**Kick-off: hose-fed facade cleaning drone**

A rental firm hires out window-cleaning equipment by the day and wants to stop sending people up on ropes and lifts. It needs a battery multirotor that washes glass with water fed through a hose from the ground. Its customers are trained for a morning, then knock the machine about.

We plan 200 a year. It is a mid-priced professional tool: cost matters, but so does quick repair.

**Flight**
- Payload 8.7 kg, hose and detergent together; take-off mass under 25 kg, the limit in the rules it flies under.
- Working height 30 m with 2 litres of detergent aboard; 5 litres for low buildings. Filled hose (6 mm bore) weighs 0.18 kg a metre.
- The firm's batteries and chargers are 44.4 V. Budget 3,300 W in hover and at least 8 minutes at full load. Batteries change by hand.
- Thrust at least twice take-off weight. If one rotor stops, enough lift must remain to descend.

**Washing**
- The firm's ground washers give 15 l/min at up to 200 bar, with an M22 outlet. We need 80 bar at the nozzle; everything under pressure holds 200.
- The nozzle stays at least 250 mm ahead of the blades. The jet can be set level for washing at any load, and the aircraft lands at every setting.
- A 15 N sideways knock at the nozzle bends nothing.
- The pilot sees the glass and knows its distance within 100 mm.

**Handling**
- Packed for the van, it stands inside a 1.6 m circle. One person packs it with no tool but a spanner.
- Motors and blades are exchanged with hand tools, without soldering.
- It works in spray and detergent.

**Our shop**
We mill, turn, laser cut, bend, weld and print, and assemble electronics. Suppliers cast, forge, extrude, stamp, mould plastics and rubber, form sheet, and anodise. Nobody on the list works carbon laminate.

## Design

**What the jet and the hose ask**

At 90 bar water leaves at √(2 × 9 MPa / 1000 kg/m³) = 134 m/s. At 0.25 kg/s the recoil is 34 N; I design for 36 N. The aircraft must lean into it: atan(36/245) = 8° at 25 kg, and 13° at 16.2 kg. A fixed level nozzle would therefore point down while washing, so its angle must be adjustable.

The hose can pull down with 8.7 × 9.81 = 85 N. It should hang close to the centre.

**Six rotors, not four**

At 25 kg the weight is 245 N, so I need 490 N of thrust. Six rotors of 90 N give 540 N. Four could do it at 135 N each, with larger propellers, but a four-rotor frame can't stay level after losing one. With six, I stop the opposite rotor too and keep 4 × 90 = 360 N. The remaining four can't hold heading independently of tilt, so this is for coming down only.

The propellers are 584 mm across on a 700 mm radius. Neighbouring discs clear each other by 116 mm.

**Motor and battery**

Direct drive saves a gearbox. At 180 rpm/V, 50 A gives 50 × 30/(π × 180) = 2.65 N m. Hover takes 2.65 × 41/90 = 1.2 N m, against 1.4 N m continuous. Each shaft runs in two 6900 bearings, and a circlip under the lower one holds it against the lift.

At 5,500 rpm and full torque a rotor takes 1.53 kW. Power follows thrust to the power 1.5, so six need 2.8 kW in hover, or 3.3 kW at 85% efficiency. A 44.4 V, 16 Ah pack holds 710 Wh; 80% of that lasts 10 minutes.

The blades swing on posts. Spinning pulls them straight, and a struck blade can fold back. They are glass-filled nylon, moulded in two hands. A 45 g blade with its mass centre 117 mm out pulls 1.75 kN at full speed. I estimate 54 MPa beside the eye's bore, half the strength of damp nylon; an overspeed test must confirm it.

**Arms that pack small and stay stiff**

Rigid arms make the machine 1.98 m across. Detachable arms would mean six electrical plugs handled in the wet at every job. I fold them instead, on an upright pin beside each tube's axis, 260 mm from the centre.

The fold carries 90 N × 440 mm = 40 N m. A simple latch would leave play there. A threaded sleeve, M36 × 1.5, runs onto a taper across both hinge halves and draws them together by hand. An O-ring drags on it against shaking loose. The halves are turned and milled from 7075 and anodised, since hirers will work this thread at every job.

The tubes are 6061, 30 × 1.2 mm. Where the root leaves its outer clamp the moment is 90 N × 581 mm = 52 N m, and the section modulus is 752 mm³: 70 MPa, under a third of yield. Carbon would be lighter, but we have no source for it.

**A dry bay, with the battery outside it**

Two laser-cut 2 mm plates, 38 mm apart, hold the arm clamps and the distribution board. The 82 mm high battery would make this bay bulky and bring wet hands into it. It sits instead on a bent tray below the body, between lips and under two straps.

The tank hangs under the tray from eight rivet nuts in its roof, above the liquid. It is rotationally moulded polyethylene: one hollow piece whose slopes drain to a sump, without a costly tool. The two shells are thermoformed for the same reason. A sponge profile seals their seam, grommets seal the cables and arms, and the floor has a drain.

**Lance, hose and landing gear**

A lance level with the rotors would run through the narrow gap between the front discs. I put it low, on two crossbars between the legs. The recoil then acts 0.40 m below the rotors, a couple of less than 15 N m, which four rotors at ±606 mm trim with 6 N each.

The lance pivots between two bent cheeks and is clamped by a wing nut, from −5° to +15°. That covers the 8° to 13° lean. At the lower stop the nozzle is still 55 mm above the soles.

The pipe is stainless, 14 × 1.5 mm. It yields at about 215 MPa × 167 mm³ / 1,166 mm = 31 N on the nozzle; a 12 × 1 mm pipe would at 16 N, too close to the required 15 N. The G1/4 threaded stubs behind it are weaker, about 22 N.

The lance is unscrewed for the van, and the injector behind it must not turn with it, or a second spanner would be needed. High-strength threadlocker, with its activator, sets the injector in the manifold. On 9 mm of thread, about 350 mm², 10 MPa at a radius of 6.3 mm hold 22 N m on top of the tightening torque. Injector and manifold are then exchanged as one.

Legs and skids are 18 × 1.5 mm tube, joined by moulded nylon tees. Bolts through the tubes mean that no tee holds by friction alone.

**Water and detergent**

Thirty metres of 6 mm hose at 8.8 m/s lose about 39 bar in friction and 3 bar in height. With 90 bar at the nozzle, 132 bar is needed below, plus the injector's loss. That leaves something for the hose on the ground, but not for an unlimited length.

For soaping, a valve at the washer is shut and a 12 V pump feeds detergent through an injector at low pressure. That valve isn't in the model yet, and must hold 200 bar too. For rinsing, the washer's pressure shuts the injector's non-return valve. The tube from tank to pump runs level round behind the pump, 155 mm above the soles, in bends of 40 mm radius, five times its diameter, so that it doesn't kink. A loop led down below the pump would hang 30 mm under the soles and be landed on. Between fittings 141 mm apart lie 280 mm of tube, so even limp it could sag only √(140² − 71²) = 121 mm. Seals, injector, nozzle and couplings are bought, rated 250 bar or more.

**Wiring that lets a drive be exchanged**

Each controller sits under its motor, against the finned aluminium base that cools it. Power and signal leads run inside the arm. The hinge's 18 mm bore passes an XT60 plug, whose diagonal is 17.4 mm, so a drive goes in with its leads made up. Slit rubber bungs grip the cables at both ends of the arm.

Radar and compass stand on the right front leg, away from the heavy currents. The radar looks 11° clear of the lance. Smooth glass returns only what meets it squarely, and the radar leans 8° to 13° with the aircraft, so a beam 8° tall would lose the echo. The beam is therefore 32° tall, but only 8° wide, to miss the lance. The front blades begin 20° above its axis. The pilot's camera is on the tray.

**Making and building it**

Two hundred aircraft need 2,400 blades, 3,200 tee halves and 1,200 motor covers a year, enough for injection moulds. The tee halves and covers open in one direction and have drafted ends. The aluminium tube clamps, motor bases and hubs are milled; plates are laser cut; tubes of stock diameters are sawn and drilled.

Motors and arms are built aside. Each arm slides into its open clamps, is located by a screw, tightened from above and plugged in. Then come the lower shell, legs, tank with tray, lance cradle and skids. The propellers go on last.

**Check against the brief**

The model that follows doesn't have the smaller battery, the lighter plates and milled parts, and the lance's lower stop at −3° called for below. They must be made before release.

- *Payload 8.7 kg under 25 kg:* missed. The budget of 16.2 kg dry gives 24.9 kg, but adding up the pieces gives about 17.4 kg, so 26.1 kg. Within the limit it lifts 7.5 kg. Aluminium tubes and plates are part of the price. More than 1.1 kg must come out: some through a smaller battery, which spends the spare flight time and must still give 300 A, the rest from plates and milled parts, to be worked out piece by piece.
- *30 m with 2 litres:* to be tested. It needs 5.4 + 2 = 7.4 kg, against 7.5 kg that rests on an estimated dry mass.
- *5 litres:* met, about 5.6 litres in the tank.
- *44.4 V:* met, 12 cells of 3.7 V; the firm must still say whether its own batteries and chargers suit the plug. *3,300 W:* missed as drawn, 3.3 × (26.1/25)^1.5 = 3.5 kW. At 25 kg, 3.3 kW leaves no margin for pump and electronics, so the mass must fall further or the propellers take less. *8 minutes:* to be tested; the smaller battery uses up the margin of the 10 minutes. Its size must wait for this test.
- *Battery by hand:* met, two buckles and a plug.
- *Twice the weight in thrust:* to be tested. A thrust stand has to confirm the 90 N a rotor. On paper that is 2.2 times at 25 kg, but 2.1 times at the 26.1 kg drawn, for 3 s at a time, because six motors then draw up to 300 A through a 200 A slow fuse. If that blows, the aircraft falls, so the fuse is ordered to bear 300 A for 10 s, and after 3 s above 200 A the flight controller holds the battery to 180 A for 30 s. That leaves 540 × (180/300)^(2/3) = 384 N, 1.6 times the weight. Hover needs only 3,300/44.4 = 74 A.
- *One rotor stopped:* lift met, 360 N against 245 N; control to be tested, and how long the motors bear 2.65 × 61/90 = 1.8 N m, above their continuous 1.4 N m.
- *80 bar at the nozzle:* to be tested, 90 bar expected. *200 bar:* to be proved by pressure test. *M22 outlet:* met, by the M22 hand nut on the hose.
- *250 mm ahead of the blades:* missed in gusts. It is 356 mm or more when upright, and about 270 mm leaning 13° with the lance at its lowest, but a gust that adds 3° leaves about 240 mm. The lower stop must rise to −3°, which gives about 255 mm.
- *Level jet:* met, the lance tilts up to 15° against a lean of 8° to 13°. *Landing at every setting:* to be tested. The lance and the detergent tubes clear the ground, but the hose has to bend aside under the aircraft.
- *15 N knock:* to be tested. The weakest thread bears 22 N, but its tightening load takes up part of that margin.
- *Picture:* to be tested. The camera looks ahead from the tray, but spray on its lens or the raised lance may hide the glass. *Distance within 100 mm:* to be tested. The radar is rated at 40 mm, and half the height of its beam, 32/2 = 16°, covers the lean of 13° with 3° left for gusts. False echoes from sills and blades have to be tested, and whether the pilot can keep the nose within 4° of square to the glass.
- *1.6 m circle:* met, 1.42 m with blades along the folded arms. *No tool but a spanner:* to be tested. Sleeves turn by hand, and the lance needs one spanner as long as the injector stays put. Its threadlocker has 22 N m in hand, but hirers may overtighten the lance, so this has to be tried.
- *Exchange without soldering:* met for blades, and for motors as whole drives with controller and leads; a motor alone is soldered to its controller. A bent arm tube is bonded to its hinge half, so both are replaced.
- *Spray and detergent:* to be tested.
- *Rough hire and quick repair:* not shown; drop tests and timed exchanges are needed.
- *Cost:* not costed.

design.py (build123d, millimetres) builds the pieces and their assembly, and ends with product, the parts list, where each made piece names the folder of its shop programs. Its other words: bodies: what moves as one, the first standing still; joins: how the copies of a body hold; joints: a tree, each at 0 in the pose drawn; stops: copies that meet at the end of a range; cables: drawn only; order: each copy with the way it comes from, and how far; show: about six seconds of the product at work; yearly: how many are made in a year; spec: the ratings, loads, sizes and flows of such a product; drives: what moves each axis; tools: tool points with their payload; balances: it walks, flies, swims or balances. Part 1 of 4:

FILE: design.py
"""Six-rotor facade cleaning drone on a folding sprayer frame, fed through a hose from the ground. +y is forward."""

import math
from functools import cache

from build123d import *


def polar(radius, angle):
    return radius * math.cos(math.radians(angle)), radius * math.sin(math.radians(angle))


def tan(angle):
    return math.tan(math.radians(angle))


# Aircraft
HOVER = 600  # skids above the ground
ARM_Z = HOVER + 506
ROTOR_R = 700
ARM_ANGLES = [0, 60, 120, 180, 240, 300]
BETWEEN_ARMS = [angle + 30 for angle in ARM_ANGLES]
ROTOR_PHASES = [35, -45, -80, 10, -40, -75]  # blades against their own arm
AERIAL_ARM = 3

# Threads: pitch, tap drill, clearance hole
PITCH = {2.5: 0.45, 3: 0.5, 4: 0.7, 5: 0.8, 6: 1, 13.16: 1.337, 20.96: 1.814}
TAP_DRILL = {2.5: 2.05, 3: 2.5, 4: 3.3, 13.16: 11.8, 20.96: 19.1}
CLEAR = {2.5: 2.7, 3: 3.4, 4: 4.5, 6: 6.6}
G14, G12 = 13.16, 20.96  # ISO 228 G1/4 and G1/2
LEAD_IN, MOULD_FILLET = 0.5, 0.8
SPRING_BITE = 0.15  # by which a wave washer is drawn into each of its seats

# Shells, measured from their rims; that of the lower shell lies in the plane of the arms
ARM_FLAT, SIDE_FLAT, SEAM = 128, 124, 2
SEAM_WEB, SEAM_LIP, SEAM_LAP = 3, 1.5, 4  # the sponge seal between the rims: its free web, its lips, how far they lap each shell
SHELL_SHEET, SHELL_WALL, SHELL_CORNER, SHELL_EDGE = 2.5, 1.9, 12, 5
LEDGE_Z, CROWN_Z, FLOOR_Z = 27 - SEAM + SHELL_WALL, 55.5 - SEAM, -41 - SHELL_WALL
CANOPY_ROWS = [(0, 0), (LEDGE_Z, 1.5)]  # height, inset
DOME_ROWS = [(LEDGE_Z, 20), (CROWN_Z, 42)]
BELLY_ROWS = [(0, 0), (-30, 1.6), (FLOOR_Z, 12)]
SHELL_WASHER, WASHER_SQUEEZE = (8, 3, 1), 0.25
CANOPY_SCREWS = [polar(112, angle) for angle in BETWEEN_ARMS]
GROMMET_HOLE, GROMMET_D, LEG_PORT_D = 35, 42, 34
LEAD_EXITS, LEAD_EXIT_D = [(-96, 12), (-96, -12)], 12
CABLE_EXITS = {"pump": (-72, -78), "pump control": (-72, -66), "battery data": (-76, -26), "satellite aerial": (-76, 26), "radio aerial": (-88, 27),
               "camera": (96, 8), "radar": (96, -8)}  # one grommet a cable, all beside the battery's way out
EXIT_D, DRAIN_D = 8, 3

PLATE_T, PLATE_GAP, PLATE_INSET = 2, 38, 7
PLATE_Z = PLATE_GAP / 2
BAY_D, HATCH_D = 124, 150
HATCH_SCREWS = [polar(69, angle) for angle in BETWEEN_ARMS[1::2]]
CLINCH_HOLE, HATCH_HOLE = 4.2, (0, 45)
ROOT_CLAMP_RADII, ROOT_CLAMP_W, ROOT_CLAMP_T, ROOT_BOLT_Y = (85, 115), 46, 8, 19
SLIT, SPLIT = 1.5, 0.5  # the slit of a collar; half the gap between two clamp halves
COLLAR_PLAY = 0.05  # of an open collar on its tube
POSTS = [polar(50, angle) for angle in (30, 150, 210, 330)]
LEAD_PADS, MODULE_PADS = [(-12, 10), (-12, -10)], [(-4, -52), (4, -52)]
LEAD_HOLE, WIRE_HOLE, MODULE_HOLE, XT60_PIN = 6, 2.8, 1.5, 2.7  # plated holes for 6, 12 and 18 AWG and the outlets' pins
LEAD_WINDOW = (-15, 0, 22, 36)
PLATE_CABLE_HOLES, PLATE_CABLE_D = [(0, -90), (0, 90), (0, 63), (-18, -60)], 12
ACCESS_D = 8.5

# Electronics in the bay
PACK_VOLTS, ROTOR_AMPS, MOTOR_KV, ROTOR_RPM = 44.4, 50, 180, 5500
BUS_D, BUS_T, BUS_Z = 114, 2.4, -13
DECK_Z = BUS_Z + BUS_T + 12
SOCKET_R = 36  # pins of the arm outlets
XT60_PITCH, XT60_W, XT60_H, XT60_SOCKET_L, XT60_PLUG_L, PLUG_GRIP = 7.2, 15.6, 8.2, 15, 8, 0.05
FLIGHT_CONTROLLER = (40, 53, 15)
POWER_MODULE, POWER_MODULE_Y = (34, 47, 24), -93
RECEIVER, RECEIVER_Y = (32, 44, 14), 94
SATELLITE = (44, 44, 14)

# Arms
TUBE_D, TUBE_WALL = 30, 1.2
ROOT_START = 78
HINGE_R, PIN_Y, PIN_D, FOLD = 260, 13, 5, 110
HINGE_D, HINGE_BORE, HINGE_HOLLOW, SOCKET_D, SOCKET_BORE = 40, 18, 25, 34, 30.1  # an XT60 plug passes the bore
LUG_END, LUG_FLAT, KNUCKLE_W, KNUCKLE_Y, FORK_DEPTH = 5.5, 10.5, 10, 7, 15
SHIM_D, SHIM_T, PIN_PLAY = 10, 0.5, 0.04  # the pin's nut squeezes fork, shims and knuckle: no play, and 3 N m of friction hold a folded arm
FORK_W = KNUCKLE_W + 2 * SHIM_T
NOSE_R, NOSE_ANGLES = 5.3, (255, 120)  # the knuckle is round about the pin between these angles
FOLD_STOP = 8.9  # the shoulder that meets the fork at full fold
CONE_START, CONE_END, CONE_D, TONGUE_GAP = 30, 42, 37, 0.3
HOLLOW_STARTS, DRILL_CONE = (10, 16), (HINGE_HOLLOW - HINGE_BORE) / 2 * tan(20)
INNER_END, INNER_SEAT, INNER_SCREW = -50, -20, -38
OUTER_END, OUTER_SEAT, OUTER_SCREW = 84, 50, 75.5  # the heads of these screws stop the sleeve when it is run back
TIP_HOLE = 3.1  # short M3 screws set each tube's length and roll by their tips, and leave its bore to the cables
LOCK_D, LOCK_PITCH, LOCK_THREAD, LOCK_TURNS = 36, 1.5, (47, 72), 8
RING_CORD = 2  # an O-ring in the thread's relief drags on the sleeve, so that it doesn't shake loose
SLEEVE_D, SLEEVE_START, SLEEVE_THREAD, SLEEVE_END = 45, 31.2, 49, 61.2
FLUTE_D, FLUTE_DEPTH, SLEEVE_FLUTES, SLEEVE_BAND = 8, 1, 16, 6
LEAD_D, LEAD_Y, LEAD_Z, SIGNAL_D, SIGNAL_Y, SIGNAL_Z = 4.8, XT60_PITCH / 2, -2, 2.4, 0, 3.5  # where the cables lie in an arm, each in a braided sleeve
CABLE_CLAMP_D, CABLE_CLAMP_T, CABLE_CLAMP_SLIT = TUBE_D - 2 * TUBE_WALL + 1.2, 3, 0.5
HELIX_R, WHIP_R = 152, 178

# Outlines of turned pieces: (radius, place along the axis)
INNER_OUTSIDE = [(SOCKET_D / 2 - LEAD_IN, INNER_END), (SOCKET_D / 2, INNER_END + LEAD_IN), (SOCKET_D / 2, INNER_SEAT - 3), (HINGE_D / 2, INNER_SEAT),
                 (HINGE_D / 2, CONE_START), (CONE_D / 2, CONE_END)]
INNER_INSIDE = [(SOCKET_BORE / 2 + LEAD_IN, INNER_END), (SOCKET_BORE / 2, INNER_END + LEAD_IN), (SOCKET_BORE / 2, INNER_SEAT), (HINGE_HOLLOW / 2, INNER_SEAT),
                (HINGE_BORE / 2, INNER_SEAT + DRILL_CONE), (HINGE_BORE / 2, HOLLOW_STARTS[0] - DRILL_CONE), (HINGE_HOLLOW / 2, HOLLOW_STARTS[0]), (HINGE_HOLLOW / 2, CONE_END)]
OUTER_OUTSIDE = [(HINGE_D / 2 - 1, -LUG_END), (HINGE_D / 2, 1 - LUG_END), (HINGE_D / 2, CONE_START), (CONE_D / 2, CONE_END), (CONE_D / 2, CONE_END + 2), (SOCKET_D / 2, CONE_END + 2),
                 (SOCKET_D / 2, LOCK_THREAD[0]), (LOCK_D / 2, LOCK_THREAD[0]), (LOCK_D / 2, LOCK_THREAD[1] - 1), (SOCKET_D / 2, LOCK_THREAD[1]),
                 (SOCKET_D / 2, OUTER_END - LEAD_IN), (SOCKET_D / 2 - LEAD_IN, OUTER_END)]
OUTER_INSIDE = [(HINGE_BORE / 2, -LUG_END), (HINGE_BORE / 2, HOLLOW_STARTS[1] - DRILL_CONE), (HINGE_HOLLOW / 2, HOLLOW_STARTS[1]), (HINGE_HOLLOW / 2, OUTER_SEAT), (SOCKET_BORE / 2, OUTER_SEAT),
                (SOCKET_BORE / 2, OUTER_END - LEAD_IN), (SOCKET_BORE / 2 + LEAD_IN, OUTER_END)]
SLEEVE_MOUTH = HINGE_D / 2 - (SLEEVE_START - CONE_START) * (HINGE_D - CONE_D) / 2 / (CONE_END - CONE_START)
SLEEVE_OUTSIDE = [(SLEEVE_D / 2 - 1, SLEEVE_START), (SLEEVE_D / 2, SLEEVE_START + 1), (SLEEVE_D / 2, SLEEVE_END - 6), (SLEEVE_D / 2 - 2, SLEEVE_END)]
SLEEVE_INSIDE = [(SLEEVE_MOUTH, SLEEVE_START), (CONE_D / 2 + 0.25, CONE_END - 2), (CONE_D / 2 + 0.25, SLEEVE_THREAD), (LOCK_D / 2, SLEEVE_THREAD), (LOCK_D / 2, SLEEVE_END)]

# Motor base, about the rotor's axis in the plane of the arms
BASE_D, BASE_TOP, POCKET_D = 68, 26, 62
NECK_END, TUBE_SEAT, NECK_W, NECK_D, EAR_T = -76, -40, 48, 36, 8
COVER_SCREWS = [(x, y) for x in (-47, -70) for y in (-20.5, 20.5)]  # tightened evenly to 0.25 N m
BASE_GASKET_T, BASE_GASKET_END = 1.5, TUBE_SEAT - 3  # base and cover bear only on the tube, and foam fills the gap between their rims
NECK_BOLT = -58  # its tip keeps the drive from turning on its tube
FIN_LEVELS, FIN_GROOVE, FIN_DEPTH, FIN_SWEEP, FIN_CUTTER = (5, 10, 15), 2, 1.2, 110, 20
CHANNEL_W, CHANNEL_Z = 22, 12
ESC_D, ESC_T, ESC_Z, CEILING_Z, CEILING_D, BOSS_D = 60, 1.6, 18.5, 21, 59, 8
ESC_SCREWS = [polar(26.5, angle) for angle in (75, 180, 285)]
ESC_SUPPLY_PADS = [(-20, 10), (-20, -10)]
ESC_SIGNAL_PAD, ESC_LAMP_PAD = (-18.5, 0), (15.5, 20.5)
PHASE_HOLES, PHASE_HOLE_D = [polar(25, angle) for angle in (-22, 0, 22)], 4
PAD_SIZE, PAD_X = (8, 36, 2), 11  # the transistors press it to 1.5
CARRIER_SCREWS = [polar(21, angle) for angle in (45, 135, 225, 315)]
PILOT_D, PILOT_H = 28, 2
COVER_WALL, COVER_EAR, BOWL_D, BOWL_Z = 2.5, 4.5, 52, -20
LAMP_W, LAMP_Z = 18, -14

# Motor, measured from the top of its base
MOTOR_D, BELL_TOP = 70, 38
BEARING_BORE, BEARING_D, BEARING_W = 10, 22, 6  # 6900
BEARING_LEVELS, BEARING_SEAT = (3, 25), BEARING_D / 2 - 0.003  # K7
CARRIER_TOP = BEARING_LEVELS[1] + BEARING_W
FOOT_D, FOOT_T = 66, 5
STATOR_D, STATOR_BORE, STACK_Z, STACK_H, SLOTS, POLES = 62, 30, 11, 15, 24, 28
YOKE_BORE, YOKE_Z, AIR_GAP = 67, 7, 0.4
SHAFT_SEAT_D, SHAFT_HEAD_D, SHAFT_HEAD_H = 12, 16, 2
BEARING_SPRING = (16, 10.2, 0.2, 0.8)  # a wave washer lifts the bell and preloads both bearings: outside, bore, sheet, fitted height; 1.2 high when free
BELL_ROOF = CARRIER_TOP + BEARING_SPRING[3]
VENT_R, VENT_W, VENT_SWEEP, VENTS = 26.5, 6, 30, 6
HUB_SCREWS = [(x, y) for x in (-7.5, 7.5) for y in (-10, 10)]
CARRIER_OUTSIDE = [(PILOT_D / 2 - 0.02 - LEAD_IN, -PILOT_H), (PILOT_D / 2 - 0.02, LEAD_IN - PILOT_H), (PILOT_D / 2 - 0.02, 0), (FOOT_D / 2, 0), (FOOT_D / 2, FOOT_T - 1),
                   (FOOT_D / 2 - 1, FOOT_T), (STATOR_BORE / 2 + 2, FOOT_T), (STATOR_BORE / 2 + 2, STACK_Z), (STATOR_BORE / 2 - 0.025, STACK_Z),
                   (STATOR_BORE / 2 - 0.025, CARRIER_TOP - LEAD_IN), (STATOR_BORE / 2 - 0.025 - LEAD_IN, CARRIER_TOP)]
CARRIER_INSIDE = [(BEARING_SEAT + LEAD_IN, -PILOT_H), (BEARING_SEAT, LEAD_IN - PILOT_H), (BEARING_SEAT, BEARING_LEVELS[0] + BEARING_W), (BEARING_D / 2 - 1, BEARING_LEVELS[0] + BEARING_W),
                  (BEARING_D / 2 - 1, BEARING_LEVELS[1]), (BEARING_SEAT, BEARING_LEVELS[1]), (BEARING_SEAT, CARRIER_TOP - LEAD_IN), (BEARING_SEAT + LEAD_IN, CARRIER_TOP)]
CLIP_T, CLIP_GROOVE, CLIP_SLOT, CLIP_LUG = 1, 9.6, 1.1, 3.3  # DIN 471, 10 x 1
CLIP_Z = BEARING_LEVELS[0] - CLIP_T
SHAFT_END, JOURNAL_R, SHAFT_SEAT_R = CLIP_Z - 2, BEARING_BORE / 2 - 0.005, SHAFT_SEAT_D / 2 + 0.02  # the journal is g6 and slides through both bearings
SHAFT_OUTSIDE = [(JOURNAL_R - LEAD_IN, SHAFT_END), (JOURNAL_R, SHAFT_END + LEAD_IN), (JOURNAL_R, BELL_ROOF), (SHAFT_SEAT_R - 0.3, BELL_ROOF), (SHAFT_SEAT_R, BELL_ROOF + 0.8),
                 (SHAFT_SEAT_R, BELL_TOP), (SHAFT_HEAD_D / 2 - 0.02, BELL_TOP), (SHAFT_HEAD_D / 2 - 0.02, BELL_TOP + SHAFT_HEAD_H - LEAD_IN),
                 (SHAFT_HEAD_D / 2 - 0.02 - LEAD_IN, BELL_TOP + SHAFT_HEAD_H)]
BELL_SPIGOT = CARRIER_TOP - 3
BELL_OUTSIDE = [(YOKE_BORE / 2 - 0.025 - LEAD_IN, BELL_SPIGOT), (YOKE_BORE / 2 - 0.025, BELL_SPIGOT + LEAD_IN), (YOKE_BORE / 2 - 0.025, CARRIER_TOP), (MOTOR_D / 2, CARRIER_TOP),
                (MOTOR_D / 2, BELL_TOP - 4), (MOTOR_D / 2 - 13, BELL_TOP)]
BELL_INSIDE = [(YOKE_BORE / 2 - 2, BELL_SPIGOT), (YOKE_BORE / 2 - 2, BELL_ROOF), (SHAFT_SEAT_D / 2, BELL_ROOF), (SHAFT_SEAT_D / 2, BELL_TOP - LEAD_IN), (SHAFT_SEAT_D / 2 + LEAD_IN, BELL_TOP)]

# Propeller, 23 inch, its blades paired by weight and balanced with the bell
PIVOT_R, EYE_D, EYE_T, POST_D, WASHER_D, WASHER_T = 22, 38, 6.5, 17, 30, 0.5  # at full speed the eye bears 1.75 kN with 54 MPa, half the strength of the damp nylon
BLADE_SPRING = (24, 17.2, 0.25, 0.9)  # a wave washer that gives each blade its friction: outside, bore, sheet, fitted height; 1.7 high when free
HUB_T, HUB_D, STOP_BAR, CLAMP_PLATE_T, CLAMP_PLATE_W = 4, 36, (5, 30), 3, 14
POST_TOP = HUB_T + EYE_T + 2 * WASHER_T + BLADE_SPRING[3]
BLADE_LAG, BLADE_LEAD, CAMBER = 105, 109, 0.04  # how far a blade folds back and forward, to the stop bar
# along the blade; leading and trailing edge across; their heights; thickness; land at the edges
BLADE_ROWS = [(10, 15, -15, 0, 0, 5.8, 5.4), (15, 14.5, -15, 0, 0, 5.8, 5.4), (20, 14, -15.5, 0, 0, 5.6, 5), (30, 14, -18, 0.5, -1, 5.2, 3.2),
              (43, 16, -23.5, 2.5, -5.5, 4.6, 1.4), (58, 18, -30, 4, -10, 4.1, 1), (80, 19, -34, 4, -12, 3.8, 1), (120, 17, -32, 4, -8, 3.4, 1),
              (170, 14, -27, 4, -4, 3, 1), (220, 11, -21, 5, 0, 2.4, 1), (252, 7, -16, 5, 2, 1.8, 1), (270, 1, -10, 5, 4, 1.4, 1)]

# Landing gear
LEG_D, LEG_WALL, LEG_SPLAY, LEG_Y = 18, 1.5, 22, 50
SKID_X, SKID_L, FOAM_D, FOAM_L = 275, 414, 26, 126
SKID_Z, BAR_Z = HOVER + FOAM_D / 2, HOVER + 124
TEE_WALL, TEE_WEB, TEE_RUN, TEE_BRANCH, TEE_BOLT, TEE_DRAFT = 2.5, 3, 28, 42, 15.5, 2
TEE_PIN = 30  # a bolt pins each tube of a tee: one on the run's axis, one so far along the branch
SKID_GAP, BAR_GAP = 10, 14  # from the axis of the through tube to the end of the other
LEG_FLANGE_D, LEG_SOCKET_D, LEG_SEAT, LEG_SOCKET_L, LEG_BOLT = 30, 24, 14, 50, 42
LEG_SEAL_D, LEG_SEAL_START, LEG_SEAL_END = 36, 10, 32  # a foam sleeve on each socket is squeezed in the shell's port
LEG_SCREWS, LEG_TAP = [(-5, -7), (-5, 7), (6, 0)], (7, 9)
COLLAR_D, COLLAR_H, COLLAR_EAR, COLLAR_BOLT = 24, 14, 11, 19


def leg_x(z):
    return SKID_X - (z - SKID_Z) * tan(LEG_SPLAY)


def down_leg(z):
    """Distance from the bottom plate along a leg to the height z."""
    return (LEG_TOP - z) / math.cos(math.radians(LEG_SPLAY))


LEG_TOP = ARM_Z - PLATE_Z - PLATE_T
LEG_TOP_X = leg_x(LEG_TOP)
LEG_L = down_leg(SKID_Z) - LEG_SEAT - SKID_GAP
BAR_L = 2 * (leg_x(BAR_Z) - BAR_GAP)
LEG_SIDES = [(0, -LEG_Y), (0, LEG_Y), (180, -LEG_Y), (180, LEG_Y)]  # turn about z, place along the skid
LEG_SCREW_PLACES = [((LEG_TOP_X + dx) * side, y + dy) for side in (1, -1) for y in (-LEG_Y, LEG_Y) for dx, dy in LEG_SCREWS]

# Tank, measured from its top
TANK_Z, TANK_WALL, TANK_EDGE = HOVER + 360, 3, 10
TANK_SIDE, TANK_DEPTH = 90, 167
TANK_PLAN = [(40, 115), (TANK_SIDE, 48), (TANK_SIDE, -52), (52, -150), (52, -215), (26, -240)]
TANK_SIDE_VIEW = [(130, 0), (130, -72), (-45, -TANK_DEPTH), (-140, -TANK_DEPTH), (-255, -48), (-255, 0)]
TANK_END_VIEW = [(TANK_SIDE + 12, 0), (TANK_SIDE + 12, -78), (30, -TANK_DEPTH)]
NECK_Y, NECK_TILT, FILLER_D, FILLER_SEAT, FILLER_BOSS_D, FILLER_BOSS_EDGE = -185, 15, 72, 20, 80, 6
FILLER_H, FILLER_PITCH, SPIGOT_D, MOUTH_D = 12, 3, 62, 56
FILLER_OUTSIDE = [(SPIGOT_D / 2 - LEAD_IN, -TANK_WALL), (SPIGOT_D / 2, LEAD_IN - TANK_WALL), (SPIGOT_D / 2, 0), (FILLER_D / 2, 0), (FILLER_D / 2, FILLER_H - 1), (FILLER_D / 2 - 1, FILLER_H)]
FILLER_INSIDE = [(MOUTH_D / 2, -TANK_WALL), (MOUTH_D / 2, FILLER_H)]
CAP_D, CAP_DEPTH, CAP_TOP, CAP_FLUTES, VENT_D = 84, 13, 3, 12, 1.5
CAP_THREAD, GASKET_T, GASKET_SQUEEZE = 8, 1.5, 0.3
CAP_OUTSIDE = [(CAP_D / 2 - LEAD_IN, 0), (CAP_D / 2, LEAD_IN), (CAP_D / 2, CAP_DEPTH + CAP_TOP - 2), (CAP_D / 2 - 2, CAP_DEPTH + CAP_TOP)]
CAP_INSIDE = [(FILLER_D / 2, 0), (FILLER_D / 2, CAP_THREAD), (FILLER_D / 2 + 0.5, CAP_THREAD), (FILLER_D / 2 + 0.5, CAP_DEPTH), (VENT_D / 2, CAP_DEPTH), (VENT_D / 2, CAP_DEPTH + CAP_TOP)]
OUTLET_X, OUTLET_Y, OUTLET_D, OUTLET_FLANGE, OUTLET_H = 5, -115, 30, 40, 10
STRAINER_D, STRAINER_L, STRAINER_HEAD, STRAINER_THREAD = 16, 36, 9, 12  # it unscrews from below
OUTLET_OUTSIDE = [(OUTLET_FLANGE / 2 - 1, -OUTLET_H), (OUTLET_FLANGE / 2, 1 - OUTLET_H), (OUTLET_FLANGE / 2, 0), (OUTLET_D / 2, 0), (OUTLET_D / 2, TANK_WALL - LEAD_IN), (OUTLET_D / 2 - LEAD_IN, TANK_WALL)]
OUTLET_INSIDE = [(G12 / 2, -OUTLET_H), (G12 / 2, TANK_WALL)]
INSERT_D, INSERT_HEAD, INSERT_THREAD = 6, 1, (-4, -12.5)
TRAY_SCREWS = [(side * x, y) for x, y in ((42, -112), (74, -40), (74, 12), (28, 84)) for side in (-1, 1)]  # the tank hangs by its roof, above the liquid

# Battery, and the tray that carries it and the tank on the legs
BATTERY, BATTERY_Y = (136, 170, 82), -15
TRAY_T, TRAY_W, TRAY_SPACER = 2, 160, (10, 4.3, 2)  # the spacers leave the straps room to slide
TRAY_Z = TANK_Z + INSERT_HEAD + TRAY_SPACER[2]
TRAY_REAR, TRAY_FRONT = (BATTERY_Y + way * (BATTERY[1] / 2 + 0.5 - TRAY_T) for way in (-1, 1))  # where the lips' bends begin
LIP_H, LIPS = 10, [(0, 48, -1), (-56, 24, 1), (56, 24, 1)]  # they stop the battery fore and aft: middle, width, the end it stands at
TAB_W, TAB_Y, TAB_DROP = 40, 120, 32
STRAP_YS, STRAP_W, STRAP_T, BUCKLE_Z = (-66, 44), 25, 1.2, 56
PLUG_X, PLUG_SIZE, PLUG_PITCH, PLUG_SCREW_Y, EAR_W = -130, (20, 38), 18, 25, 62
TRAY_SLOT_YS = range(-75, 60, 24)
TRAY_GUIDES = [CABLE_EXITS[name] for name in ("camera", "radar")]  # grommets that keep these cables clear of the battery
BRACKET_T, BRACKET_H, BRACKET_REACH, BRACKET_Y, BRACKET_PITCH, BRACKET_FLANGE = 2, 26, 24, 30, 14, 22
BRACKET_Z, BRACKET_WEB_Y = TRAY_Z + TRAY_T, LEG_Y - COLLAR_EAR / 2
COLLAR_Z = BRACKET_Z + BRACKET_REACH + polar(COLLAR_BOLT, LEG_SPLAY)[1]
BRACKET_X = leg_x(COLLAR_Z) - polar(COLLAR_BOLT, LEG_SPLAY)[0]
BRACKET_SCREWS = [(side * (BRACKET_X + dx), y) for side in (1, -1) for y in (-BRACKET_Y, BRACKET_Y) for dx in (-BRACKET_PITCH / 2, BRACKET_PITCH / 2)]
CAMERA, CAMERA_Z, CAMERA_SCREWS = (26, 22, 22), -19, [(-8, -19), (8, -19)]

# On the right front leg the radar looks 11 degrees clear of the lance, and the compass is far from the heavy currents; measured from the radar's axis
SENSOR_X, SENSOR_Z, SENSOR_LEG, SENSOR_COLLARS = 246, HOVER + 255, 1, (HOVER + 250, HOVER + 205)
RADAR, RADAR_SCREWS = (60, 16, 44), [(-22, 0), (22, 0)]
COMPASS, COMPASS_Z, COMPASS_SCREWS = (26, 10, 18), -42, [(-8, -42), (8, -42)]
SENSOR_BOLTS = [(leg_x(z) + polar(COLLAR_BOLT, LEG_SPLAY)[0] - SENSOR_X, z + polar(COLLAR_BOLT, LEG_SPLAY)[1] - SENSOR_Z) for z in SENSOR_COLLARS]

# Lance and its cradle
PIVOT_Y, PIVOT_Z, LANCE_PITCH = 48, HOVER + 163, -3
LANCE_LOW, LANCE_HIGH = -5, 15  # at its lowest the nozzle is 55 above the skids' soles
NECK_SQUARE, NECK_SQUARE_L, NECK_SLOT, NECK_RELIEF = 5, 3.5, 5.5, (8, 1)  # DIN 603 M5: its square neck runs in the left cheek and can't turn
MANIFOLD_W, MANIFOLD_REAR, MANIFOLD_FRONT, MANIFOLD_LOW, MANIFOLD_HIGH = 24, -70, 14, -7, 24
WATER_Z, WATER_D, INLET_Y, CLAMP_Y, PORT_TAP = 12, 8, -57, -36, (11, 14)
SEAL_T, INJECTOR_L = 2, 48
CHEEK_T, CHEEK_X, CHEEK_FOOT, CHEEK_Y, CHEEK_LIP = 3, MANIFOLD_W / 2, 54, 70, 20
BAR_CLAMP_X, BAR_CLAMP, BAR_SCREW = 40, (38, 24, 10), 14
CHEEK_Z = BAR_Z + BAR_CLAMP[1] / 2
ANCHOR = (42, 10)
PUMP_AT, PUMP_HEAD, PUMP_MOTOR, PUMP_SCREW = (-48, -214), (46, 46, 36), (40, 58), 14
PIPE_D, PIPE_WALL, PIPE_L = 14, 1.5, 1130
NIPPLE_AF, HOLDER_AF, FITTING_SOCKET = 22, 19, 10
NIPPLE_THREAD, NIPPLE_L, HOLDER_L = 12, 20, 30
SEAL_LAND, NIPPLE_RELIEF = 1, 4  # a land at the shoulder centres the bonded seal, which rides up to it out of the thread's relief
NIPPLE_OUTSIDE = [(G14 / 2 - 1, -NIPPLE_THREAD), (G14 / 2, 1 - NIPPLE_THREAD), (G14 / 2, -NIPPLE_RELIEF), (G14 / 2 - 1, -NIPPLE_RELIEF), (G14 / 2 - 1, -SEAL_T),
                  (G14 / 2, -SEAL_LAND), (G14 / 2, 0), (NIPPLE_AF / 2 + 2, 0),
                  (NIPPLE_AF / 2 + 2, 7), (PIPE_D / 2 + 2, 7), (PIPE_D / 2 + 2, NIPPLE_L - LEAD_IN), (PIPE_D / 2 + 2 - LEAD_IN, NIPPLE_L)]
HOLDER_OUTSIDE = [(PIPE_D / 2 + 2 - LEAD_IN, 0), (PIPE_D / 2 + 2, LEAD_IN), (PIPE_D / 2 + 2, 12), (HOLDER_AF / 2 + 2, 12), (HOLDER_AF / 2 + 2, HOLDER_L)]
FITTING_BORE, PIPE_SEAT_D = 5, PIPE_D + 0.1
NIPPLE_Y = MANIFOLD_FRONT + INJECTOR_L + 2 * SEAL_T
PIPE_Y = NIPPLE_Y + NIPPLE_L - FITTING_SOCKET
HOLDER_Y = PIPE_Y + PIPE_L - FITTING_SOCKET
NOZZLE_L, COUPLING_L = 26, 56
HOSE_D, HOSE_BORE, HOSE_Y = 11, 6, -85
GROUND_END, GROUND_NUT_D = (420, -480), 27

# Standard fasteners; each screw in a tapped hole is set with medium threadlocker, each through bolt has a lock nut
CAP_HEADS = {2.5: (4.5, 2.5, 2), 3: (5.5, 3, 2.5), 4: (7, 4, 3), 5: (8.5, 5, 4)}  # ISO 4762: diameter, height, key
BUTTON_HEADS = {3: (5.7, 1.65, 2), 4: (7.6, 2.2, 2.5)}  # ISO 7380
FLAT_HEADS = {3: (6.72, 1.86, 2), 4: (8.96, 2.48, 2.5)}  # ISO 10642
LOCK_NUTS = {3: (5.5, 2.4, 4), 4: (7, 3.2, 5), 5: (8, 4.7, 6.2), 6: (10, 5.2, 7)}  # ISO 10511: across flats, hexagon, height

UP = (Align.CENTER, Align.CENTER, Align.MIN)
DOWN = (Align.CENTER, Align.CENTER, Align.MAX)
X, Y, Z = Vector(1, 0, 0), Vector(0, 1, 0), Vector(0, 0, 1)
ALONG_X = Plane(origin=(0, 0, 0), x_dir=(0, 1, 0), z_dir=(0, 0, -1))  # a half section whose axis is x


# Features that many pieces share

def outline(points, plane=Plane.XY, radius=0):
    with BuildSketch(plane) as shape:
        Polygon(*points, align=None)
        if radius:
            fillet(shape.vertices(), radius)
    return shape.sketch


def half_section(outside, inside=None, plane=Plane.XZ):
    inside = inside or [(0, outside[0][1]), (0, outside[-1][1])]
    return outline(outside + inside[::-1], plane)


def both_sides(points):
    return points + [(-x, y) for x, y in points[::-1]]


def rod(at, along, d, length, mode=Mode.ADD):
    with Locations(Plane(at, z_dir=along)):
        Cylinder(d / 2, length, align=UP, mode=mode)


def hole(at, along, d, depth):
    rod(at, along, d, depth, Mode.SUBTRACT)


def holes(ports, d, depth):
    with Locations(*[Plane(at, z_dir=along) for at, along in ports]):
        Cylinder(d / 2, depth, align=UP, mode=Mode.SUBTRACT)


def upright(places, z, along=Z):
    return [(Vector(x, y, z), along) for x, y in places]


def drilled(at, along, d, depth):
    hole(at, along, d, depth)
    with Locations(Plane(Vector(at) + Vector(along) * depth, z_dir=along)):
        Cone(d / 2, 0, d / 2 * tan(20), align=UP, mode=Mode.SUBTRACT)


def tapped(at, along, d, thread, depth):
    drilled(at, along, TAP_DRILL[d], depth)
    hole(at, along, d, thread)


def countersink(at, along, d):
    with Locations(Plane(at, z_dir=along)):
        Cone(d / 2, 0, d / 2, align=UP, mode=Mode.SUBTRACT)


def circles(places, d):
    with Locations(*places):
        Circle(d / 2, mode=Mode.SUBTRACT)


def plain_tube(d, wall, length, cross_holes=()):
    """A tube along z from 0; cross holes: place, diameter, the side it enters from, depth."""
    with BuildPart() as tube:
        with BuildSketch():
            Circle(d / 2)
            Circle(d / 2 - wall, mode=Mode.SUBTRACT)
        extrude(amount=length)
        for place, size, side, depth in cross_holes:
            hole(side * d / 2 + Z * place, -side, size, depth)
    return tube.part


def inside_corners(part):
    def hollow(edge):
        normals = [face.normal_at(edge @ 0.5) for face in part.faces() if edge in face.edges()]
        return len(normals) == 2 and normals[0].get_angle(normals[1]) > 5 and part.is_inside(edge @ 0.5 + (normals[0] - normals[1]) * 0.05)
    return part.edges().filter_by(hollow)


def flutes(d, count):
    return [polar(d / 2 - FLUTE_DEPTH + FLUTE_D / 2, 360 * k / count) for k in range(count)]


# Body

def body_corners(inset):
    flat = ARM_FLAT - inset
    half = 2 * (SIDE_FLAT - inset - polar(flat, 30)[0])
    return [tuple(Vector(flat, y).rotate(Axis.Z, angle))[:2] for angle in ARM_ANGLES for y in (-half, half)]


def facets(rows):
    """A solid with twelve flat sides through rows of height and inset."""
    with BuildPart() as solid:
        ConvexPolyhedron([(x, y, z) for z, inset in rows for x, y in body_corners(inset)], align=None)
    return solid.part


def upright_edges(part):
    return [edge for edge in part.edges() if edge.bounding_box().size.Z > 1]


def level_edges(part, z):
    return [edge for edge in part.edges() if abs(edge.bounding_box().min.Z - z) < 0.01 and abs(edge.bounding_box().max.Z - z) < 0.01]


def inside_rows(rows, wall):
    """The rows of the surface that lies one wall inside a flat-ended stack of sloping sides."""
    way = math.copysign(1, rows[-1][0] - rows[0][0])
    slopes = [(b[1] - a[1]) / (b[0] - a[0]) for a, b in zip(rows, rows[1:])]
    starts = [a[1] - slope * a[0] + wall * math.hypot(1, slope) for a, slope in zip(rows, slopes)]
    knees = [(q - p) / (m - n) for p, q, m, n in zip(starts, starts[1:], slopes, slopes[1:])]
    first = rows[0][0] - way * wall * bool(rows[0][0])
    return [(z, starts[max(k - 1, 0)] + slopes[max(k - 1, 0)] * z) for k, z in enumerate([first, *knees, rows[-1][0] - way * wall])]


@cache
def canopy_form(wall=0):
    with BuildPart() as form:
        add(facets(inside_rows(CANOPY_ROWS, wall)))
        add(facets(inside_rows(DOME_ROWS, wall)))
        fillet(upright_edges(form.part), SHELL_CORNER - wall)
        fillet(form.faces().filter_by(Plane.XY).sort_by(Axis.Z)[1].outer_wire().edges(), SHELL_EDGE - wall)
        fillet(level_edges(form.part, CROWN_Z - wall), 2 * SHELL_EDGE - wall)
        ledge = form.faces().filter_by(Plane.XY).sort_by(Axis.Z)[1]
        fillet(ledge.inner_wires()[0].edges(), SHELL_EDGE + wall)
    return form.part


@cache
def belly_form(wall=0):
    with BuildPart() as form:
        add(facets(inside_rows(BELLY_ROWS, wall)))
        fillet([edge for edge in form.edges() if edge.center().Z < -0.01], 2 * SHELL_EDGE - wall)
    return form.part


def arm_ports(z=0):
    return [(Vector(*polar(ARM_FLAT + 1, angle), z), -Vector(*polar(1, angle))) for angle in ARM_ANGLES]


def leg_ports():
    down = Vector(*polar(1, LEG_SPLAY - 90))
    axes = [(Vector(LEG_TOP_X * side, y, LEG_TOP - ARM_Z), Vector(down.X * side, 0, down.Y)) for side in (1, -1) for y in (-LEG_Y, LEG_Y)]
    return [(top + way * 32, -way) for top, way in axes]


def make_canopy():
    with BuildPart() as canopy:
        add(canopy_form())
        add(canopy_form(SHELL_WALL), mode=Mode.SUBTRACT)
        holes(arm_ports(-SEAM), GROMMET_HOLE, 6)
        holes(upright(CANOPY_SCREWS, LEDGE_Z + 1, -Z), CLEAR[3], 5)
    return canopy.part


FLOOR_HOLES = [(POSTS, CLEAR[3]), (LEAD_EXITS, LEAD_EXIT_D), (CABLE_EXITS.values(), EXIT_D), ([(0, 0)], DRAIN_D)]


def make_lower_shell():
    with BuildPart() as shell:
        add(belly_form())
        add(belly_form(SHELL_WALL), mode=Mode.SUBTRACT)
        holes(arm_ports(), GROMMET_HOLE, 6)
        holes(leg_ports(), LEG_PORT_D, 30)
        for places, d in FLOOR_HOLES:
            holes(upright(places, FLOOR_Z), d, 8)
    return shell.part


def root_bolts():
    return [tuple(Vector(r, y).rotate(Axis.Z, angle))[:2] for angle in ARM_ANGLES for r in ROOT_CLAMP_RADII for y in (-ROOT_BOLT_Y, ROOT_BOLT_Y)]


ARM_SCREWS = [polar(ROOT_CLAMP_RADII[0], angle) for angle in ARM_ANGLES]


def frame_outline():
    with BuildSketch() as plate:
        Polygon(*body_corners(PLATE_INSET), align=None)
        fillet(plate.vertices(), 6)
    return plate.sketch


def make_bottom_plate():
    with BuildPart() as plate:
        with BuildSketch():
            add(frame_outline())
            circles(root_bolts(), CLINCH_HOLE)
            circles(POSTS, CLEAR[3])
            circles(LEG_SCREW_PLACES, CLEAR[4])
            circles(PLATE_CABLE_HOLES, PLATE_CABLE_D)
            with Locations(LEAD_WINDOW[:2]):
                RectangleRounded(*LEAD_WINDOW[2:], 6, mode=Mode.SUBTRACT)
        extrude(amount=PLATE_T)
    return plate.part


def make_top_plate():
    with BuildPart() as plate:
        with BuildSketch():
            add(frame_outline())
            Circle(BAY_D / 2, mode=Mode.SUBTRACT)
            circles(root_bolts() + ARM_SCREWS, CLEAR[3])
            circles(LEG_SCREW_PLACES, ACCESS_D)
            circles(HATCH_SCREWS + CANOPY_SCREWS, CLINCH_HOLE)
        extrude(amount=PLATE_T)
    return plate.part


def make_hatch():
    with BuildPart() as hatch:
        with BuildSketch():
            Circle(HATCH_D / 2)
            circles(HATCH_SCREWS, CLEAR[3])
            circles([HATCH_HOLE], PLATE_CABLE_D)
            with Locations(*[(x, 0) for x in (-52, -38, 38, 52)]):
                SlotOverall(50, 7, rotation=90, mode=Mode.SUBTRACT)
        extrude(amount=PLATE_T)
    return hatch.part


def make_avionics_deck():
    x, y = POSTS[0]
    quarter = [(FLIGHT_CONTROLLER[0] / 2 + 4, y - 14), (x + 6, y - 5), (x + 6, y + 6)]
    with BuildPart() as deck:
        with BuildSketch():
            add(outline(both_sides([(a, -b) for a, b in quarter[::-1]] + quarter), radius=4))
            circles(POSTS, CLEAR[3])
        extrude(amount=PLATE_T)
    return deck.part


def make_distribution_board():
    with BuildPart() as board:
        with BuildSketch():
            Circle(BUS_D / 2)
            circles(POSTS, 3.2)
            circles(LEAD_PADS, LEAD_HOLE)
            circles(MODULE_PADS, MODULE_HOLE)
            circles([tuple(Vector(SOCKET_R, side * XT60_PITCH / 2).rotate(Axis.Z, angle))[:2] for angle in ARM_ANGLES for side in (-1, 1)], XT60_PIN)
        extrude(amount=BUS_T)
    return board.part


def root_clamp_outline():
    with BuildSketch() as clamp:
        RectangleRounded(ROOT_CLAMP_W, PLATE_GAP, 1.5)
    return clamp.sketch


def slit_collar(shape, bore, thickness):
    """A block along z with a bore for a tube of that size, slit toward +x."""
    r = (bore + COLLAR_PLAY) / 2
    with BuildPart() as collar:
        extrude(shape, amount=thickness / 2, both=True)
        Hole(r)
        chamfer(collar.edges().filter_by(GeomType.CIRCLE).filter_by(lambda edge: abs(edge.radius - r) < 0.01), LEAD_IN)
        Box(2 * bore, SLIT, thickness, align=(Align.MIN, Align.CENTER, Align.CENTER), mode=Mode.SUBTRACT)
    return collar.part


def make_root_clamp():
    with BuildPart() as clamp:
        add(slit_collar(root_clamp_outline(), TUBE_D, ROOT_CLAMP_T))
        for x in (-ROOT_BOLT_Y, ROOT_BOLT_Y):
            hole((x, PLATE_Z, 0), -Y, CLEAR[3], PLATE_GAP)
        hole((0, PLATE_Z, 0), -Y, 3, PLATE_Z)
    return clamp.part


# Folding arm

ROOT_L = HINGE_R + INNER_SEAT - ROOT_START
ARM_L = ROTOR_R + TUBE_SEAT - HINGE_R - OUTER_SEAT
ROOT_HOLES = [(ROOT_CLAMP_RADII[0] - ROOT_START, TIP_HOLE, Y, 4), (HINGE_R + INNER_SCREW - ROOT_START, TIP_HOLE, X, TUBE_D)]
ARM_HOLES = [(OUTER_SCREW - OUTER_SEAT, TIP_HOLE, X, TUBE_D), (ARM_L + NECK_BOLT - TUBE_SEAT, TIP_HOLE, Y, 4)]


def make_root_tube():
    return plain_tube(TUBE_D, TUBE_WALL, ROOT_L, ROOT_HOLES)


def make_arm_tube():
    return plain_tube(TUBE_D, TUBE_WALL, ARM_L, ARM_HOLES)


def make_cable_clamp():
    """A rubber bung in a tube's end: slit to go round the made-up cables, and squeezed shut on them by the bore."""
    with BuildPart() as bung:
        with BuildSketch():
            Circle(CABLE_CLAMP_D / 2)
            circles([(-LEAD_Y, LEAD_Z), (LEAD_Y, LEAD_Z)], LEAD_D)
            circles([(SIGNAL_Y, SIGNAL_Z)], SIGNAL_D)
            with Locations(Location((LEAD_Y, LEAD_Z), 0), Location((SIGNAL_Y, SIGNAL_Z), 90), Location((-LEAD_Y, LEAD_Z), 180)):
                Rectangle(CABLE_CLAMP_D, CABLE_CLAMP_SLIT, align=(Align.MIN, Align.CENTER), mode=Mode.SUBTRACT)
        extrude(amount=CABLE_CLAMP_T)
    return bung.part


def fork_cuts():
    """The slot for the knuckle and the flats beside the pin, seen along y."""
    with BuildSketch() as slot:
        SlotOverall(2 * FORK_DEPTH, FORK_W)
    with BuildSketch() as flats:
        with Locations((0, LUG_FLAT + 8), (0, -LUG_FLAT - 8)):
            RectangleRounded(4 * LUG_END, 16, 4.5)
    return slot.sketch, flats.sketch


def make_inner_hinge():
    slot, flats = fork_cuts()
    with BuildPart() as half:
        revolve(half_section(INNER_OUTSIDE, INNER_INSIDE, ALONG_X), Axis.X)
        with Locations((LUG_END, 0, 0)):
            Box(CONE_END, HINGE_D, HINGE_D, align=(Align.MIN, Align.MIN, Align.CENTER), mode=Mode.SUBTRACT)
        extrude(Plane.XZ * slot, amount=-HINGE_D, mode=Mode.SUBTRACT)
        extrude(Plane.XZ.offset(-KNUCKLE_Y) * flats, amount=-HINGE_D, mode=Mode.SUBTRACT)
        hole((0, PIN_Y, LUG_FLAT), -Z, PIN_D, 2 * LUG_FLAT)
        hole((INNER_SCREW, HINGE_D / 2, 0), -Y, 3, HINGE_D)
    return half.part


def knuckle_outline():
    with BuildSketch() as knuckle:
        with Locations((KNUCKLE_Y, 0)):
            Rectangle(HINGE_D / 2 + 1 - KNUCKLE_Y, KNUCKLE_W, align=(Align.MIN, Align.CENTER))
    return knuckle.sketch


def nose_corners():
    """Seen along the pin: where the knuckle's round nose begins and ends, each with the end of its straight run-out."""
    corners = []
    for angle, turn, run in zip(NOSE_ANGLES, (90, -90), (4, 7)):
        on_nose = Vector(0, PIN_Y) + Vector(*polar(NOSE_R, angle))
        corners += [tuple(on_nose + Vector(*polar(run, angle + turn)))[:2], tuple(on_nose)[:2]][::turn // 90]
    return corners


def make_outer_hinge():
    with BuildPart() as half:
        revolve(half_section(OUTER_OUTSIDE, OUTER_INSIDE, ALONG_X), Axis.X)
        with BuildSketch(Plane.YZ.offset(FOLD_STOP)):
            Circle(HINGE_D)
            add(knuckle_outline(), mode=Mode.SUBTRACT)
        extrude(amount=-HINGE_D, mode=Mode.SUBTRACT)
        with Locations((CONE_END + TONGUE_GAP, 0, 0)):
            Box(CONE_END, HINGE_D, HINGE_D, align=(Align.MAX, Align.MAX, Align.CENTER), mode=Mode.SUBTRACT)
        with BuildSketch():  # the cables meet no corner at any fold
            corners = nose_corners()
            Polygon(*corners[:2], (0, PIN_Y), *corners[2:], (-2 * LUG_END, corners[3][1]), (-2 * LUG_END, corners[0][1]), align=None)
            circles([(0, PIN_Y)], 2 * NOSE_R)
        extrude(amount=KNUCKLE_W, both=True, mode=Mode.SUBTRACT)
        hole((0, PIN_Y, LUG_FLAT), -Z, PIN_D, 2 * LUG_FLAT)
        hole((OUTER_SCREW, HINGE_D / 2, 0), -Y, 3, HINGE_D)
    return half.part


def make_lock_sleeve():
    with BuildPart() as sleeve:
        revolve(half_section(SLEEVE_OUTSIDE, SLEEVE_INSIDE), Axis.Z)
        with BuildSketch(Plane.XY.offset(SLEEVE_END)):
            with Locations(*flutes(SLEEVE_D, SLEEVE_FLUTES)):
                Circle(FLUTE_D / 2)
        extrude(amount=SLEEVE_START + SLEEVE_BAND - SLEEVE_END, mode=Mode.SUBTRACT)
    return sleeve.part


AERIAL_SEAT, AERIAL_STUD, AERIAL_SCREW = 22, 6.4, ((HELIX_R + WHIP_R) / 2, -22)


def make_aerial_clamp():
    start, length = HELIX_R - 9, WHIP_R - HELIX_R + 18
    with BuildPart() as clamp:
        rod((start, 0, 0), X, TUBE_D + 5, length)
        rod((HELIX_R, 0, 0), Z, 14, AERIAL_SEAT)
        rod((WHIP_R, 0, 0), -Z, 12, AERIAL_SEAT)
        with BuildSketch():
            with Locations((AERIAL_SCREW[0], AERIAL_SCREW[1] / 2 - 2.5)):
                RectangleRounded(14, 5 - AERIAL_SCREW[1], 4)
        extrude(amount=4, both=True)
        hole((start, 0, 0), X, TUBE_D, length)
        with Locations((start, 0, 0)):
            Box(length, TUBE_D, 3 * SPLIT, align=(Align.MIN, Align.MAX, Align.CENTER), mode=Mode.SUBTRACT)
        hole((HELIX_R, 0, 0), Z, AERIAL_STUD, AERIAL_SEAT)
        hole((WHIP_R, 0, 0), -Z, AERIAL_STUD, AERIAL_SEAT)
        hole((*AERIAL_SCREW, 4), -Z, CLEAR[3], 8)
    return clamp.part


# Rotor drive

def base_outline():
    with BuildSketch() as base:
        Circle(BASE_D / 2)
        Rectangle(-NECK_END, NECK_W, align=(Align.MAX, Align.CENTER))
        fillet([v for v in base.vertices() if NECK_END < v.X < -1 and abs(v.Y) > 1], 9)
    return base.sketch


def ceiling_pocket():
    with BuildSketch() as pocket:
        Circle(CEILING_D / 2)
        circles(ESC_SCREWS, BOSS_D)
        fillet([v for v in pocket.vertices() if min(math.dist((v.X, v.Y), p) for p in ESC_SCREWS) < BOSS_D and math.hypot(v.X, v.Y) > CEILING_D / 2 - 0.01], 3.5)
    return pocket.sketch


def channel_outline():
    with BuildSketch() as channel:
        with Locations((TUBE_SEAT + 5, 0)):
            SlotCenterToCenter(14, CHANNEL_W)
    return channel.sketch


def neck_outline():
    """The half ring and its ears, seen from the arm's root."""
    with BuildSketch() as neck:
        Circle(NECK_D / 2)
        Rectangle(NECK_W + 2, 2 * EAR_T)
        fillet([v for v in neck.vertices() if abs(v.X) < NECK_D / 2 and v.Y > 1], 5.5)
    return neck.sketch


def make_motor_base():
    with BuildPart() as base:
        extrude(Plane.XY.offset(SPLIT) * base_outline(), amount=BASE_TOP - SPLIT)
        with BuildSketch(Plane.YZ.offset(TUBE_SEAT)):
            Rectangle(2 * NECK_W, 2 * BASE_TOP + 2)
            add(neck_outline(), mode=Mode.SUBTRACT)
            Circle(TUBE_D / 2)
        extrude(amount=NECK_END - TUBE_SEAT, mode=Mode.SUBTRACT)
        hole((0, 0, 0), Z, POCKET_D, ESC_Z)
        extrude(Plane.XY.offset(ESC_Z) * ceiling_pocket(), amount=CEILING_Z - ESC_Z, mode=Mode.SUBTRACT)
        extrude(Plane.XY.offset(CHANNEL_Z) * channel_outline(), amount=-BASE_TOP, mode=Mode.SUBTRACT)
        for level in FIN_LEVELS:
            with BuildSketch(Plane.XY.offset(level)):
                SlotArc(Edge.make_circle((BASE_D + FIN_CUTTER) / 2 - FIN_DEPTH, start_angle=-FIN_SWEEP, end_angle=FIN_SWEEP), FIN_CUTTER)
            extrude(amount=FIN_GROOVE, mode=Mode.SUBTRACT)
        hole((0, 0, BASE_TOP), -Z, PILOT_D, PILOT_H + 0.3)
        holes(upright(CARRIER_SCREWS, CEILING_Z), CLEAR[4], BASE_TOP)
        for x, y in CARRIER_SCREWS:
            countersink((x, y, CEILING_Z), Z, FLAT_HEADS[4][0])
        for places, d in ((PHASE_HOLES, PHASE_HOLE_D), (ESC_SCREWS, 2.5), (COVER_SCREWS + [(NECK_BOLT, 0)], 3)):
            holes(upright(places, SPLIT), d, BASE_TOP)
    return base.part


def bowl(inset):
    """The cover's cone, or a surface that lies so far inside it."""
    lean = (BASE_D - BOWL_D) / 2 / (-SPLIT - BOWL_Z)
    rim = BASE_D / 2 - inset * math.hypot(1, lean)
    depth = -SPLIT - BOWL_Z - inset
    with BuildPart() as cone:
        with Locations((0, 0, -SPLIT)):
            Cone(rim - lean * depth, rim, depth, align=DOWN)
        fillet(cone.edges().filter_by(GeomType.CIRCLE).sort_by(Axis.Z)[0], 5 - inset)
    return cone.part

@cache
def cover_form():
    with BuildPart() as form:
        rod((NECK_END, 0, 0), X, TUBE_D + 2 * COVER_WALL, -NECK_END)
        split(bisect_by=Plane.XY.offset(-SPLIT), keep=Keep.BOTTOM)
        add(bowl(0))
        with BuildSketch(Plane.XY.offset(-SPLIT)):
            Rectangle(-NECK_END, NECK_W, align=(Align.MAX, Align.CENTER))
        extrude(amount=-COVER_EAR)
        split(bisect_by=Plane((NECK_END, 0, -SPLIT), z_dir=(1, 0, tan(TEE_DRAFT))))
        fillet(inside_corners(form.part), MOULD_FILLET)
    return form.part


def make_base_cover():
    with BuildPart() as cover:
        add(cover_form())
        add(bowl(COVER_WALL), mode=Mode.SUBTRACT)
        hole((NECK_END, 0, 0), X, TUBE_D, -NECK_END)
        with BuildSketch(Plane.YZ.offset(BOWL_D / 2 - 3)):
            Polygon(*both_sides([(LAMP_W / 2 - 0.5, LAMP_Z), (LAMP_W / 2, 0)]), align=None)
        extrude(amount=BASE_D, mode=Mode.SUBTRACT)
        holes(upright(COVER_SCREWS, 0, -Z), CLEAR[3], TUBE_D)
        hole((0, 0, BOWL_Z), Z, DRAIN_D, COVER_WALL)
    return cover.part


def make_base_gasket():
    """Runs round the controller's pocket, from one side of the tube to the other."""
    with BuildPart() as gasket:
        with BuildSketch():
            Circle(BASE_D / 2)
            Rectangle(-BASE_GASKET_END, NECK_W, align=(Align.MAX, Align.CENTER))
            Circle(POCKET_D / 2, mode=Mode.SUBTRACT)
            Rectangle(-BASE_GASKET_END, TUBE_D, align=(Align.MAX, Align.CENTER), mode=Mode.SUBTRACT)
        extrude(amount=BASE_GASKET_T)
        fillet(gasket.edges().filter_by(Axis.Z).filter_by(lambda edge: edge.center().X < 0), 0.5)
    return gasket.part


def make_controller_board():
    with BuildPart() as board:
        with BuildSketch():
            Circle(ESC_D / 2)
            circles(ESC_SCREWS, CLEAR[2.5])
            circles(ESC_SUPPLY_PADS + PHASE_HOLES, WIRE_HOLE)
        extrude(amount=ESC_T)
    return board.part


def make_stator_carrier():
    with BuildPart() as carrier:
        revolve(half_section(CARRIER_OUTSIDE, CARRIER_INSIDE), Axis.Z)
        holes(upright(CARRIER_SCREWS, 0), 4, FOOT_T)
        holes(upright(PHASE_HOLES, 0), PHASE_HOLE_D, FOOT_T)
    return carrier.part


def make_motor_shaft():
    with BuildPart() as shaft:
        revolve(half_section(SHAFT_OUTSIDE), Axis.Z)
        with BuildSketch(Plane.XY.offset(CLIP_Z)):
            Circle(SHAFT_SEAT_R)
            Circle(CLIP_GROOVE / 2, mode=Mode.SUBTRACT)
        extrude(amount=CLIP_SLOT, mode=Mode.SUBTRACT)
    return shaft.part


def vent_outline():
    with BuildSketch() as vent:
        SlotArc(Edge.make_circle(VENT_R, start_angle=-VENT_SWEEP / 2, end_angle=VENT_SWEEP / 2), VENT_W)
    return vent.sketch


def make_motor_bell():
    with BuildPart() as bell:
        revolve(half_section(BELL_OUTSIDE, BELL_INSIDE), Axis.Z)
        with BuildSketch(Plane.XY.offset(BELL_ROOF)):
            with PolarLocations(0, VENTS):
                add(vent_outline())
            with Locations(*HUB_SCREWS):
                Circle(3 / 2)
        extrude(amount=BELL_TOP - BELL_ROOF, mode=Mode.SUBTRACT)
    return bell.part


def hub_outline():
    with BuildSketch() as hub:
        SlotCenterToCenter(2 * PIVOT_R, WASHER_D)
        Circle(HUB_D / 2)
        fillet([v for v in hub.vertices() if 1 < abs(v.X) < HUB_D / 2], 7)
    return hub.sketch


def hub_islands():
    with BuildSketch() as islands:
        SlotOverall(STOP_BAR[1], STOP_BAR[0], rotation=90)
        with Locations((-PIVOT_R, 0), (PIVOT_R, 0)):
            Circle(POST_D / 2)
    return islands.sketch


def make_propeller_hub():
    with BuildPart() as hub:
        extrude(hub_outline(), amount=HUB_T)
        extrude(hub_islands(), amount=POST_TOP)
        hole((0, 0, 0), Z, SHAFT_HEAD_D, SHAFT_HEAD_H + 0.3)
        for x in (-PIVOT_R, PIVOT_R):
            hole((x, 0, 0), Z, 4, POST_TOP)
        for x, y in HUB_SCREWS:
            hole((x, y, 0), Z, CLEAR[3], HUB_T)
            countersink((x, y, HUB_T), -Z, FLAT_HEADS[3][0])
    return hub.part


def make_blade_clamp():
    pivots = [(-PIVOT_R, 0), (PIVOT_R, 0)]
    with BuildPart() as plate:
        with BuildSketch() as shape:
            Rectangle(2 * PIVOT_R, CLAMP_PLATE_W)
            with Locations(*pivots):
                Circle(BLADE_SPRING[0] / 2 + 1)
            fillet([v for v in shape.vertices() if abs(v.X) < PIVOT_R and abs(v.Y) > 1], 8)
            circles(pivots, CLEAR[4])
        extrude(amount=CLAMP_PLATE_T)
    return plate.part


def aerofoil(x, lead, trail, lead_z, trail_z, thick, land):
    """A cambered section across the blade, with a small land on both edges."""
    def side(way):
        points = []
        for t in (0, 0.08, 0.3, 0.55, 0.8, 1):
            swell = 2.9 * t ** 0.6 * (1 - t)
            camber = 4 * t * (1 - t) * CAMBER * (lead - trail) * (lead_z > trail_z)
            points.append((x, lead + (trail - lead) * t, lead_z + (trail_z - lead_z) * t + camber + way * (land + (thick - land) * swell) / 2))
        return Edge.make_spline([Vector(p) for p in points], parameters=[0, 0.1, 0.3, 0.55, 0.8, 1])
    top, bottom = side(1), side(-1)
    return Face(Wire([top, Edge.make_line(top @ 1, bottom @ 1), bottom, Edge.make_line(bottom @ 0, top @ 0)]))


@cache
def make_anticlockwise_blade():
    with BuildPart() as blade:
        loft([aerofoil(*row) for row in BLADE_ROWS])
        Cylinder(EYE_D / 2, EYE_T)
        Cylinder(POST_D / 2 + 0.1, EYE_T, mode=Mode.SUBTRACT)
    return blade.part


def make_clockwise_blade():
    with BuildPart() as blade:
        add(make_anticlockwise_blade())
        mirror(about=Plane.XZ, mode=Mode.REPLACE)
    return blade.part


# Landing gear

LEG_HOLES = [(LEG_BOLT - LEG_SEAT, CLEAR[4], Y, LEG_D), (down_leg(BAR_Z) - LEG_SEAT, CLEAR[3], Y, LEG_D), (down_leg(SKID_Z) - TEE_PIN - LEG_SEAT, CLEAR[3], X, LEG_D)]
BAR_HOLES = [(place, CLEAR[3], X, LEG_D) for place in (TEE_PIN - BAR_GAP, BAR_L - TEE_PIN + BAR_GAP)]
SKID_HOLES = [(SKID_L / 2 + y, CLEAR[3], Y, LEG_D) for y in (-LEG_Y, LEG_Y)]
LEG_SOCKET_TOP = LEG_FLANGE_D / 2 * tan(LEG_SPLAY) + 0.5
LEG_SOCKET_OUTSIDE = [(LEG_SOCKET_D / 2 - 1, -LEG_SOCKET_L), (LEG_SOCKET_D / 2, 1 - LEG_SOCKET_L), (LEG_SOCKET_D / 2, -LEG_SEAL_END - 3), (LEG_FLANGE_D / 2, -LEG_SEAL_END), (LEG_FLANGE_D / 2, LEG_SOCKET_TOP)]
LEG_SOCKET_INSIDE = [(LEG_D / 2 + 0.05 + LEAD_IN, -LEG_SOCKET_L), (LEG_D / 2 + 0.05, LEAD_IN - LEG_SOCKET_L), (LEG_D / 2 + 0.05, -LEG_SEAT), (0, -LEG_SEAT), (0, LEG_SOCKET_TOP)]
LEG_SOCKET_FACE = Plane.XY.rotated((0, LEG_SPLAY, 0))


def make_leg_socket():
    with BuildPart() as socket:
        revolve(half_section(LEG_SOCKET_OUTSIDE, LEG_SOCKET_INSIDE), Axis.Z)
        split(bisect_by=LEG_SOCKET_FACE, keep=Keep.BOTTOM)
        for place in LEG_SCREWS:
            tapped(LEG_SOCKET_FACE.from_local_coords(place), -LEG_SOCKET_FACE.z_dir, 4, *LEG_TAP)
        hole((0, LEG_SOCKET_D / 2, -LEG_BOLT), -Y, CLEAR[4], LEG_SOCKET_D)
    return socket.part


def make_leg():
    return plain_tube(LEG_D, LEG_WALL, LEG_L, LEG_HOLES)


def make_skid():
    return plain_tube(LEG_D, LEG_WALL, SKID_L, SKID_HOLES)


def make_crossbar():
    return plain_tube(LEG_D, LEG_WALL, BAR_L, BAR_HOLES)


def make_skid_sleeve():
    return plain_tube(FOAM_D, (FOAM_D - LEG_D) / 2, FOAM_L)


def make_leg_seal():
    return plain_tube(LEG_SEAL_D, (LEG_SEAL_D - LEG_FLANGE_D) / 2, LEG_SEAL_END - LEG_SEAL_START)
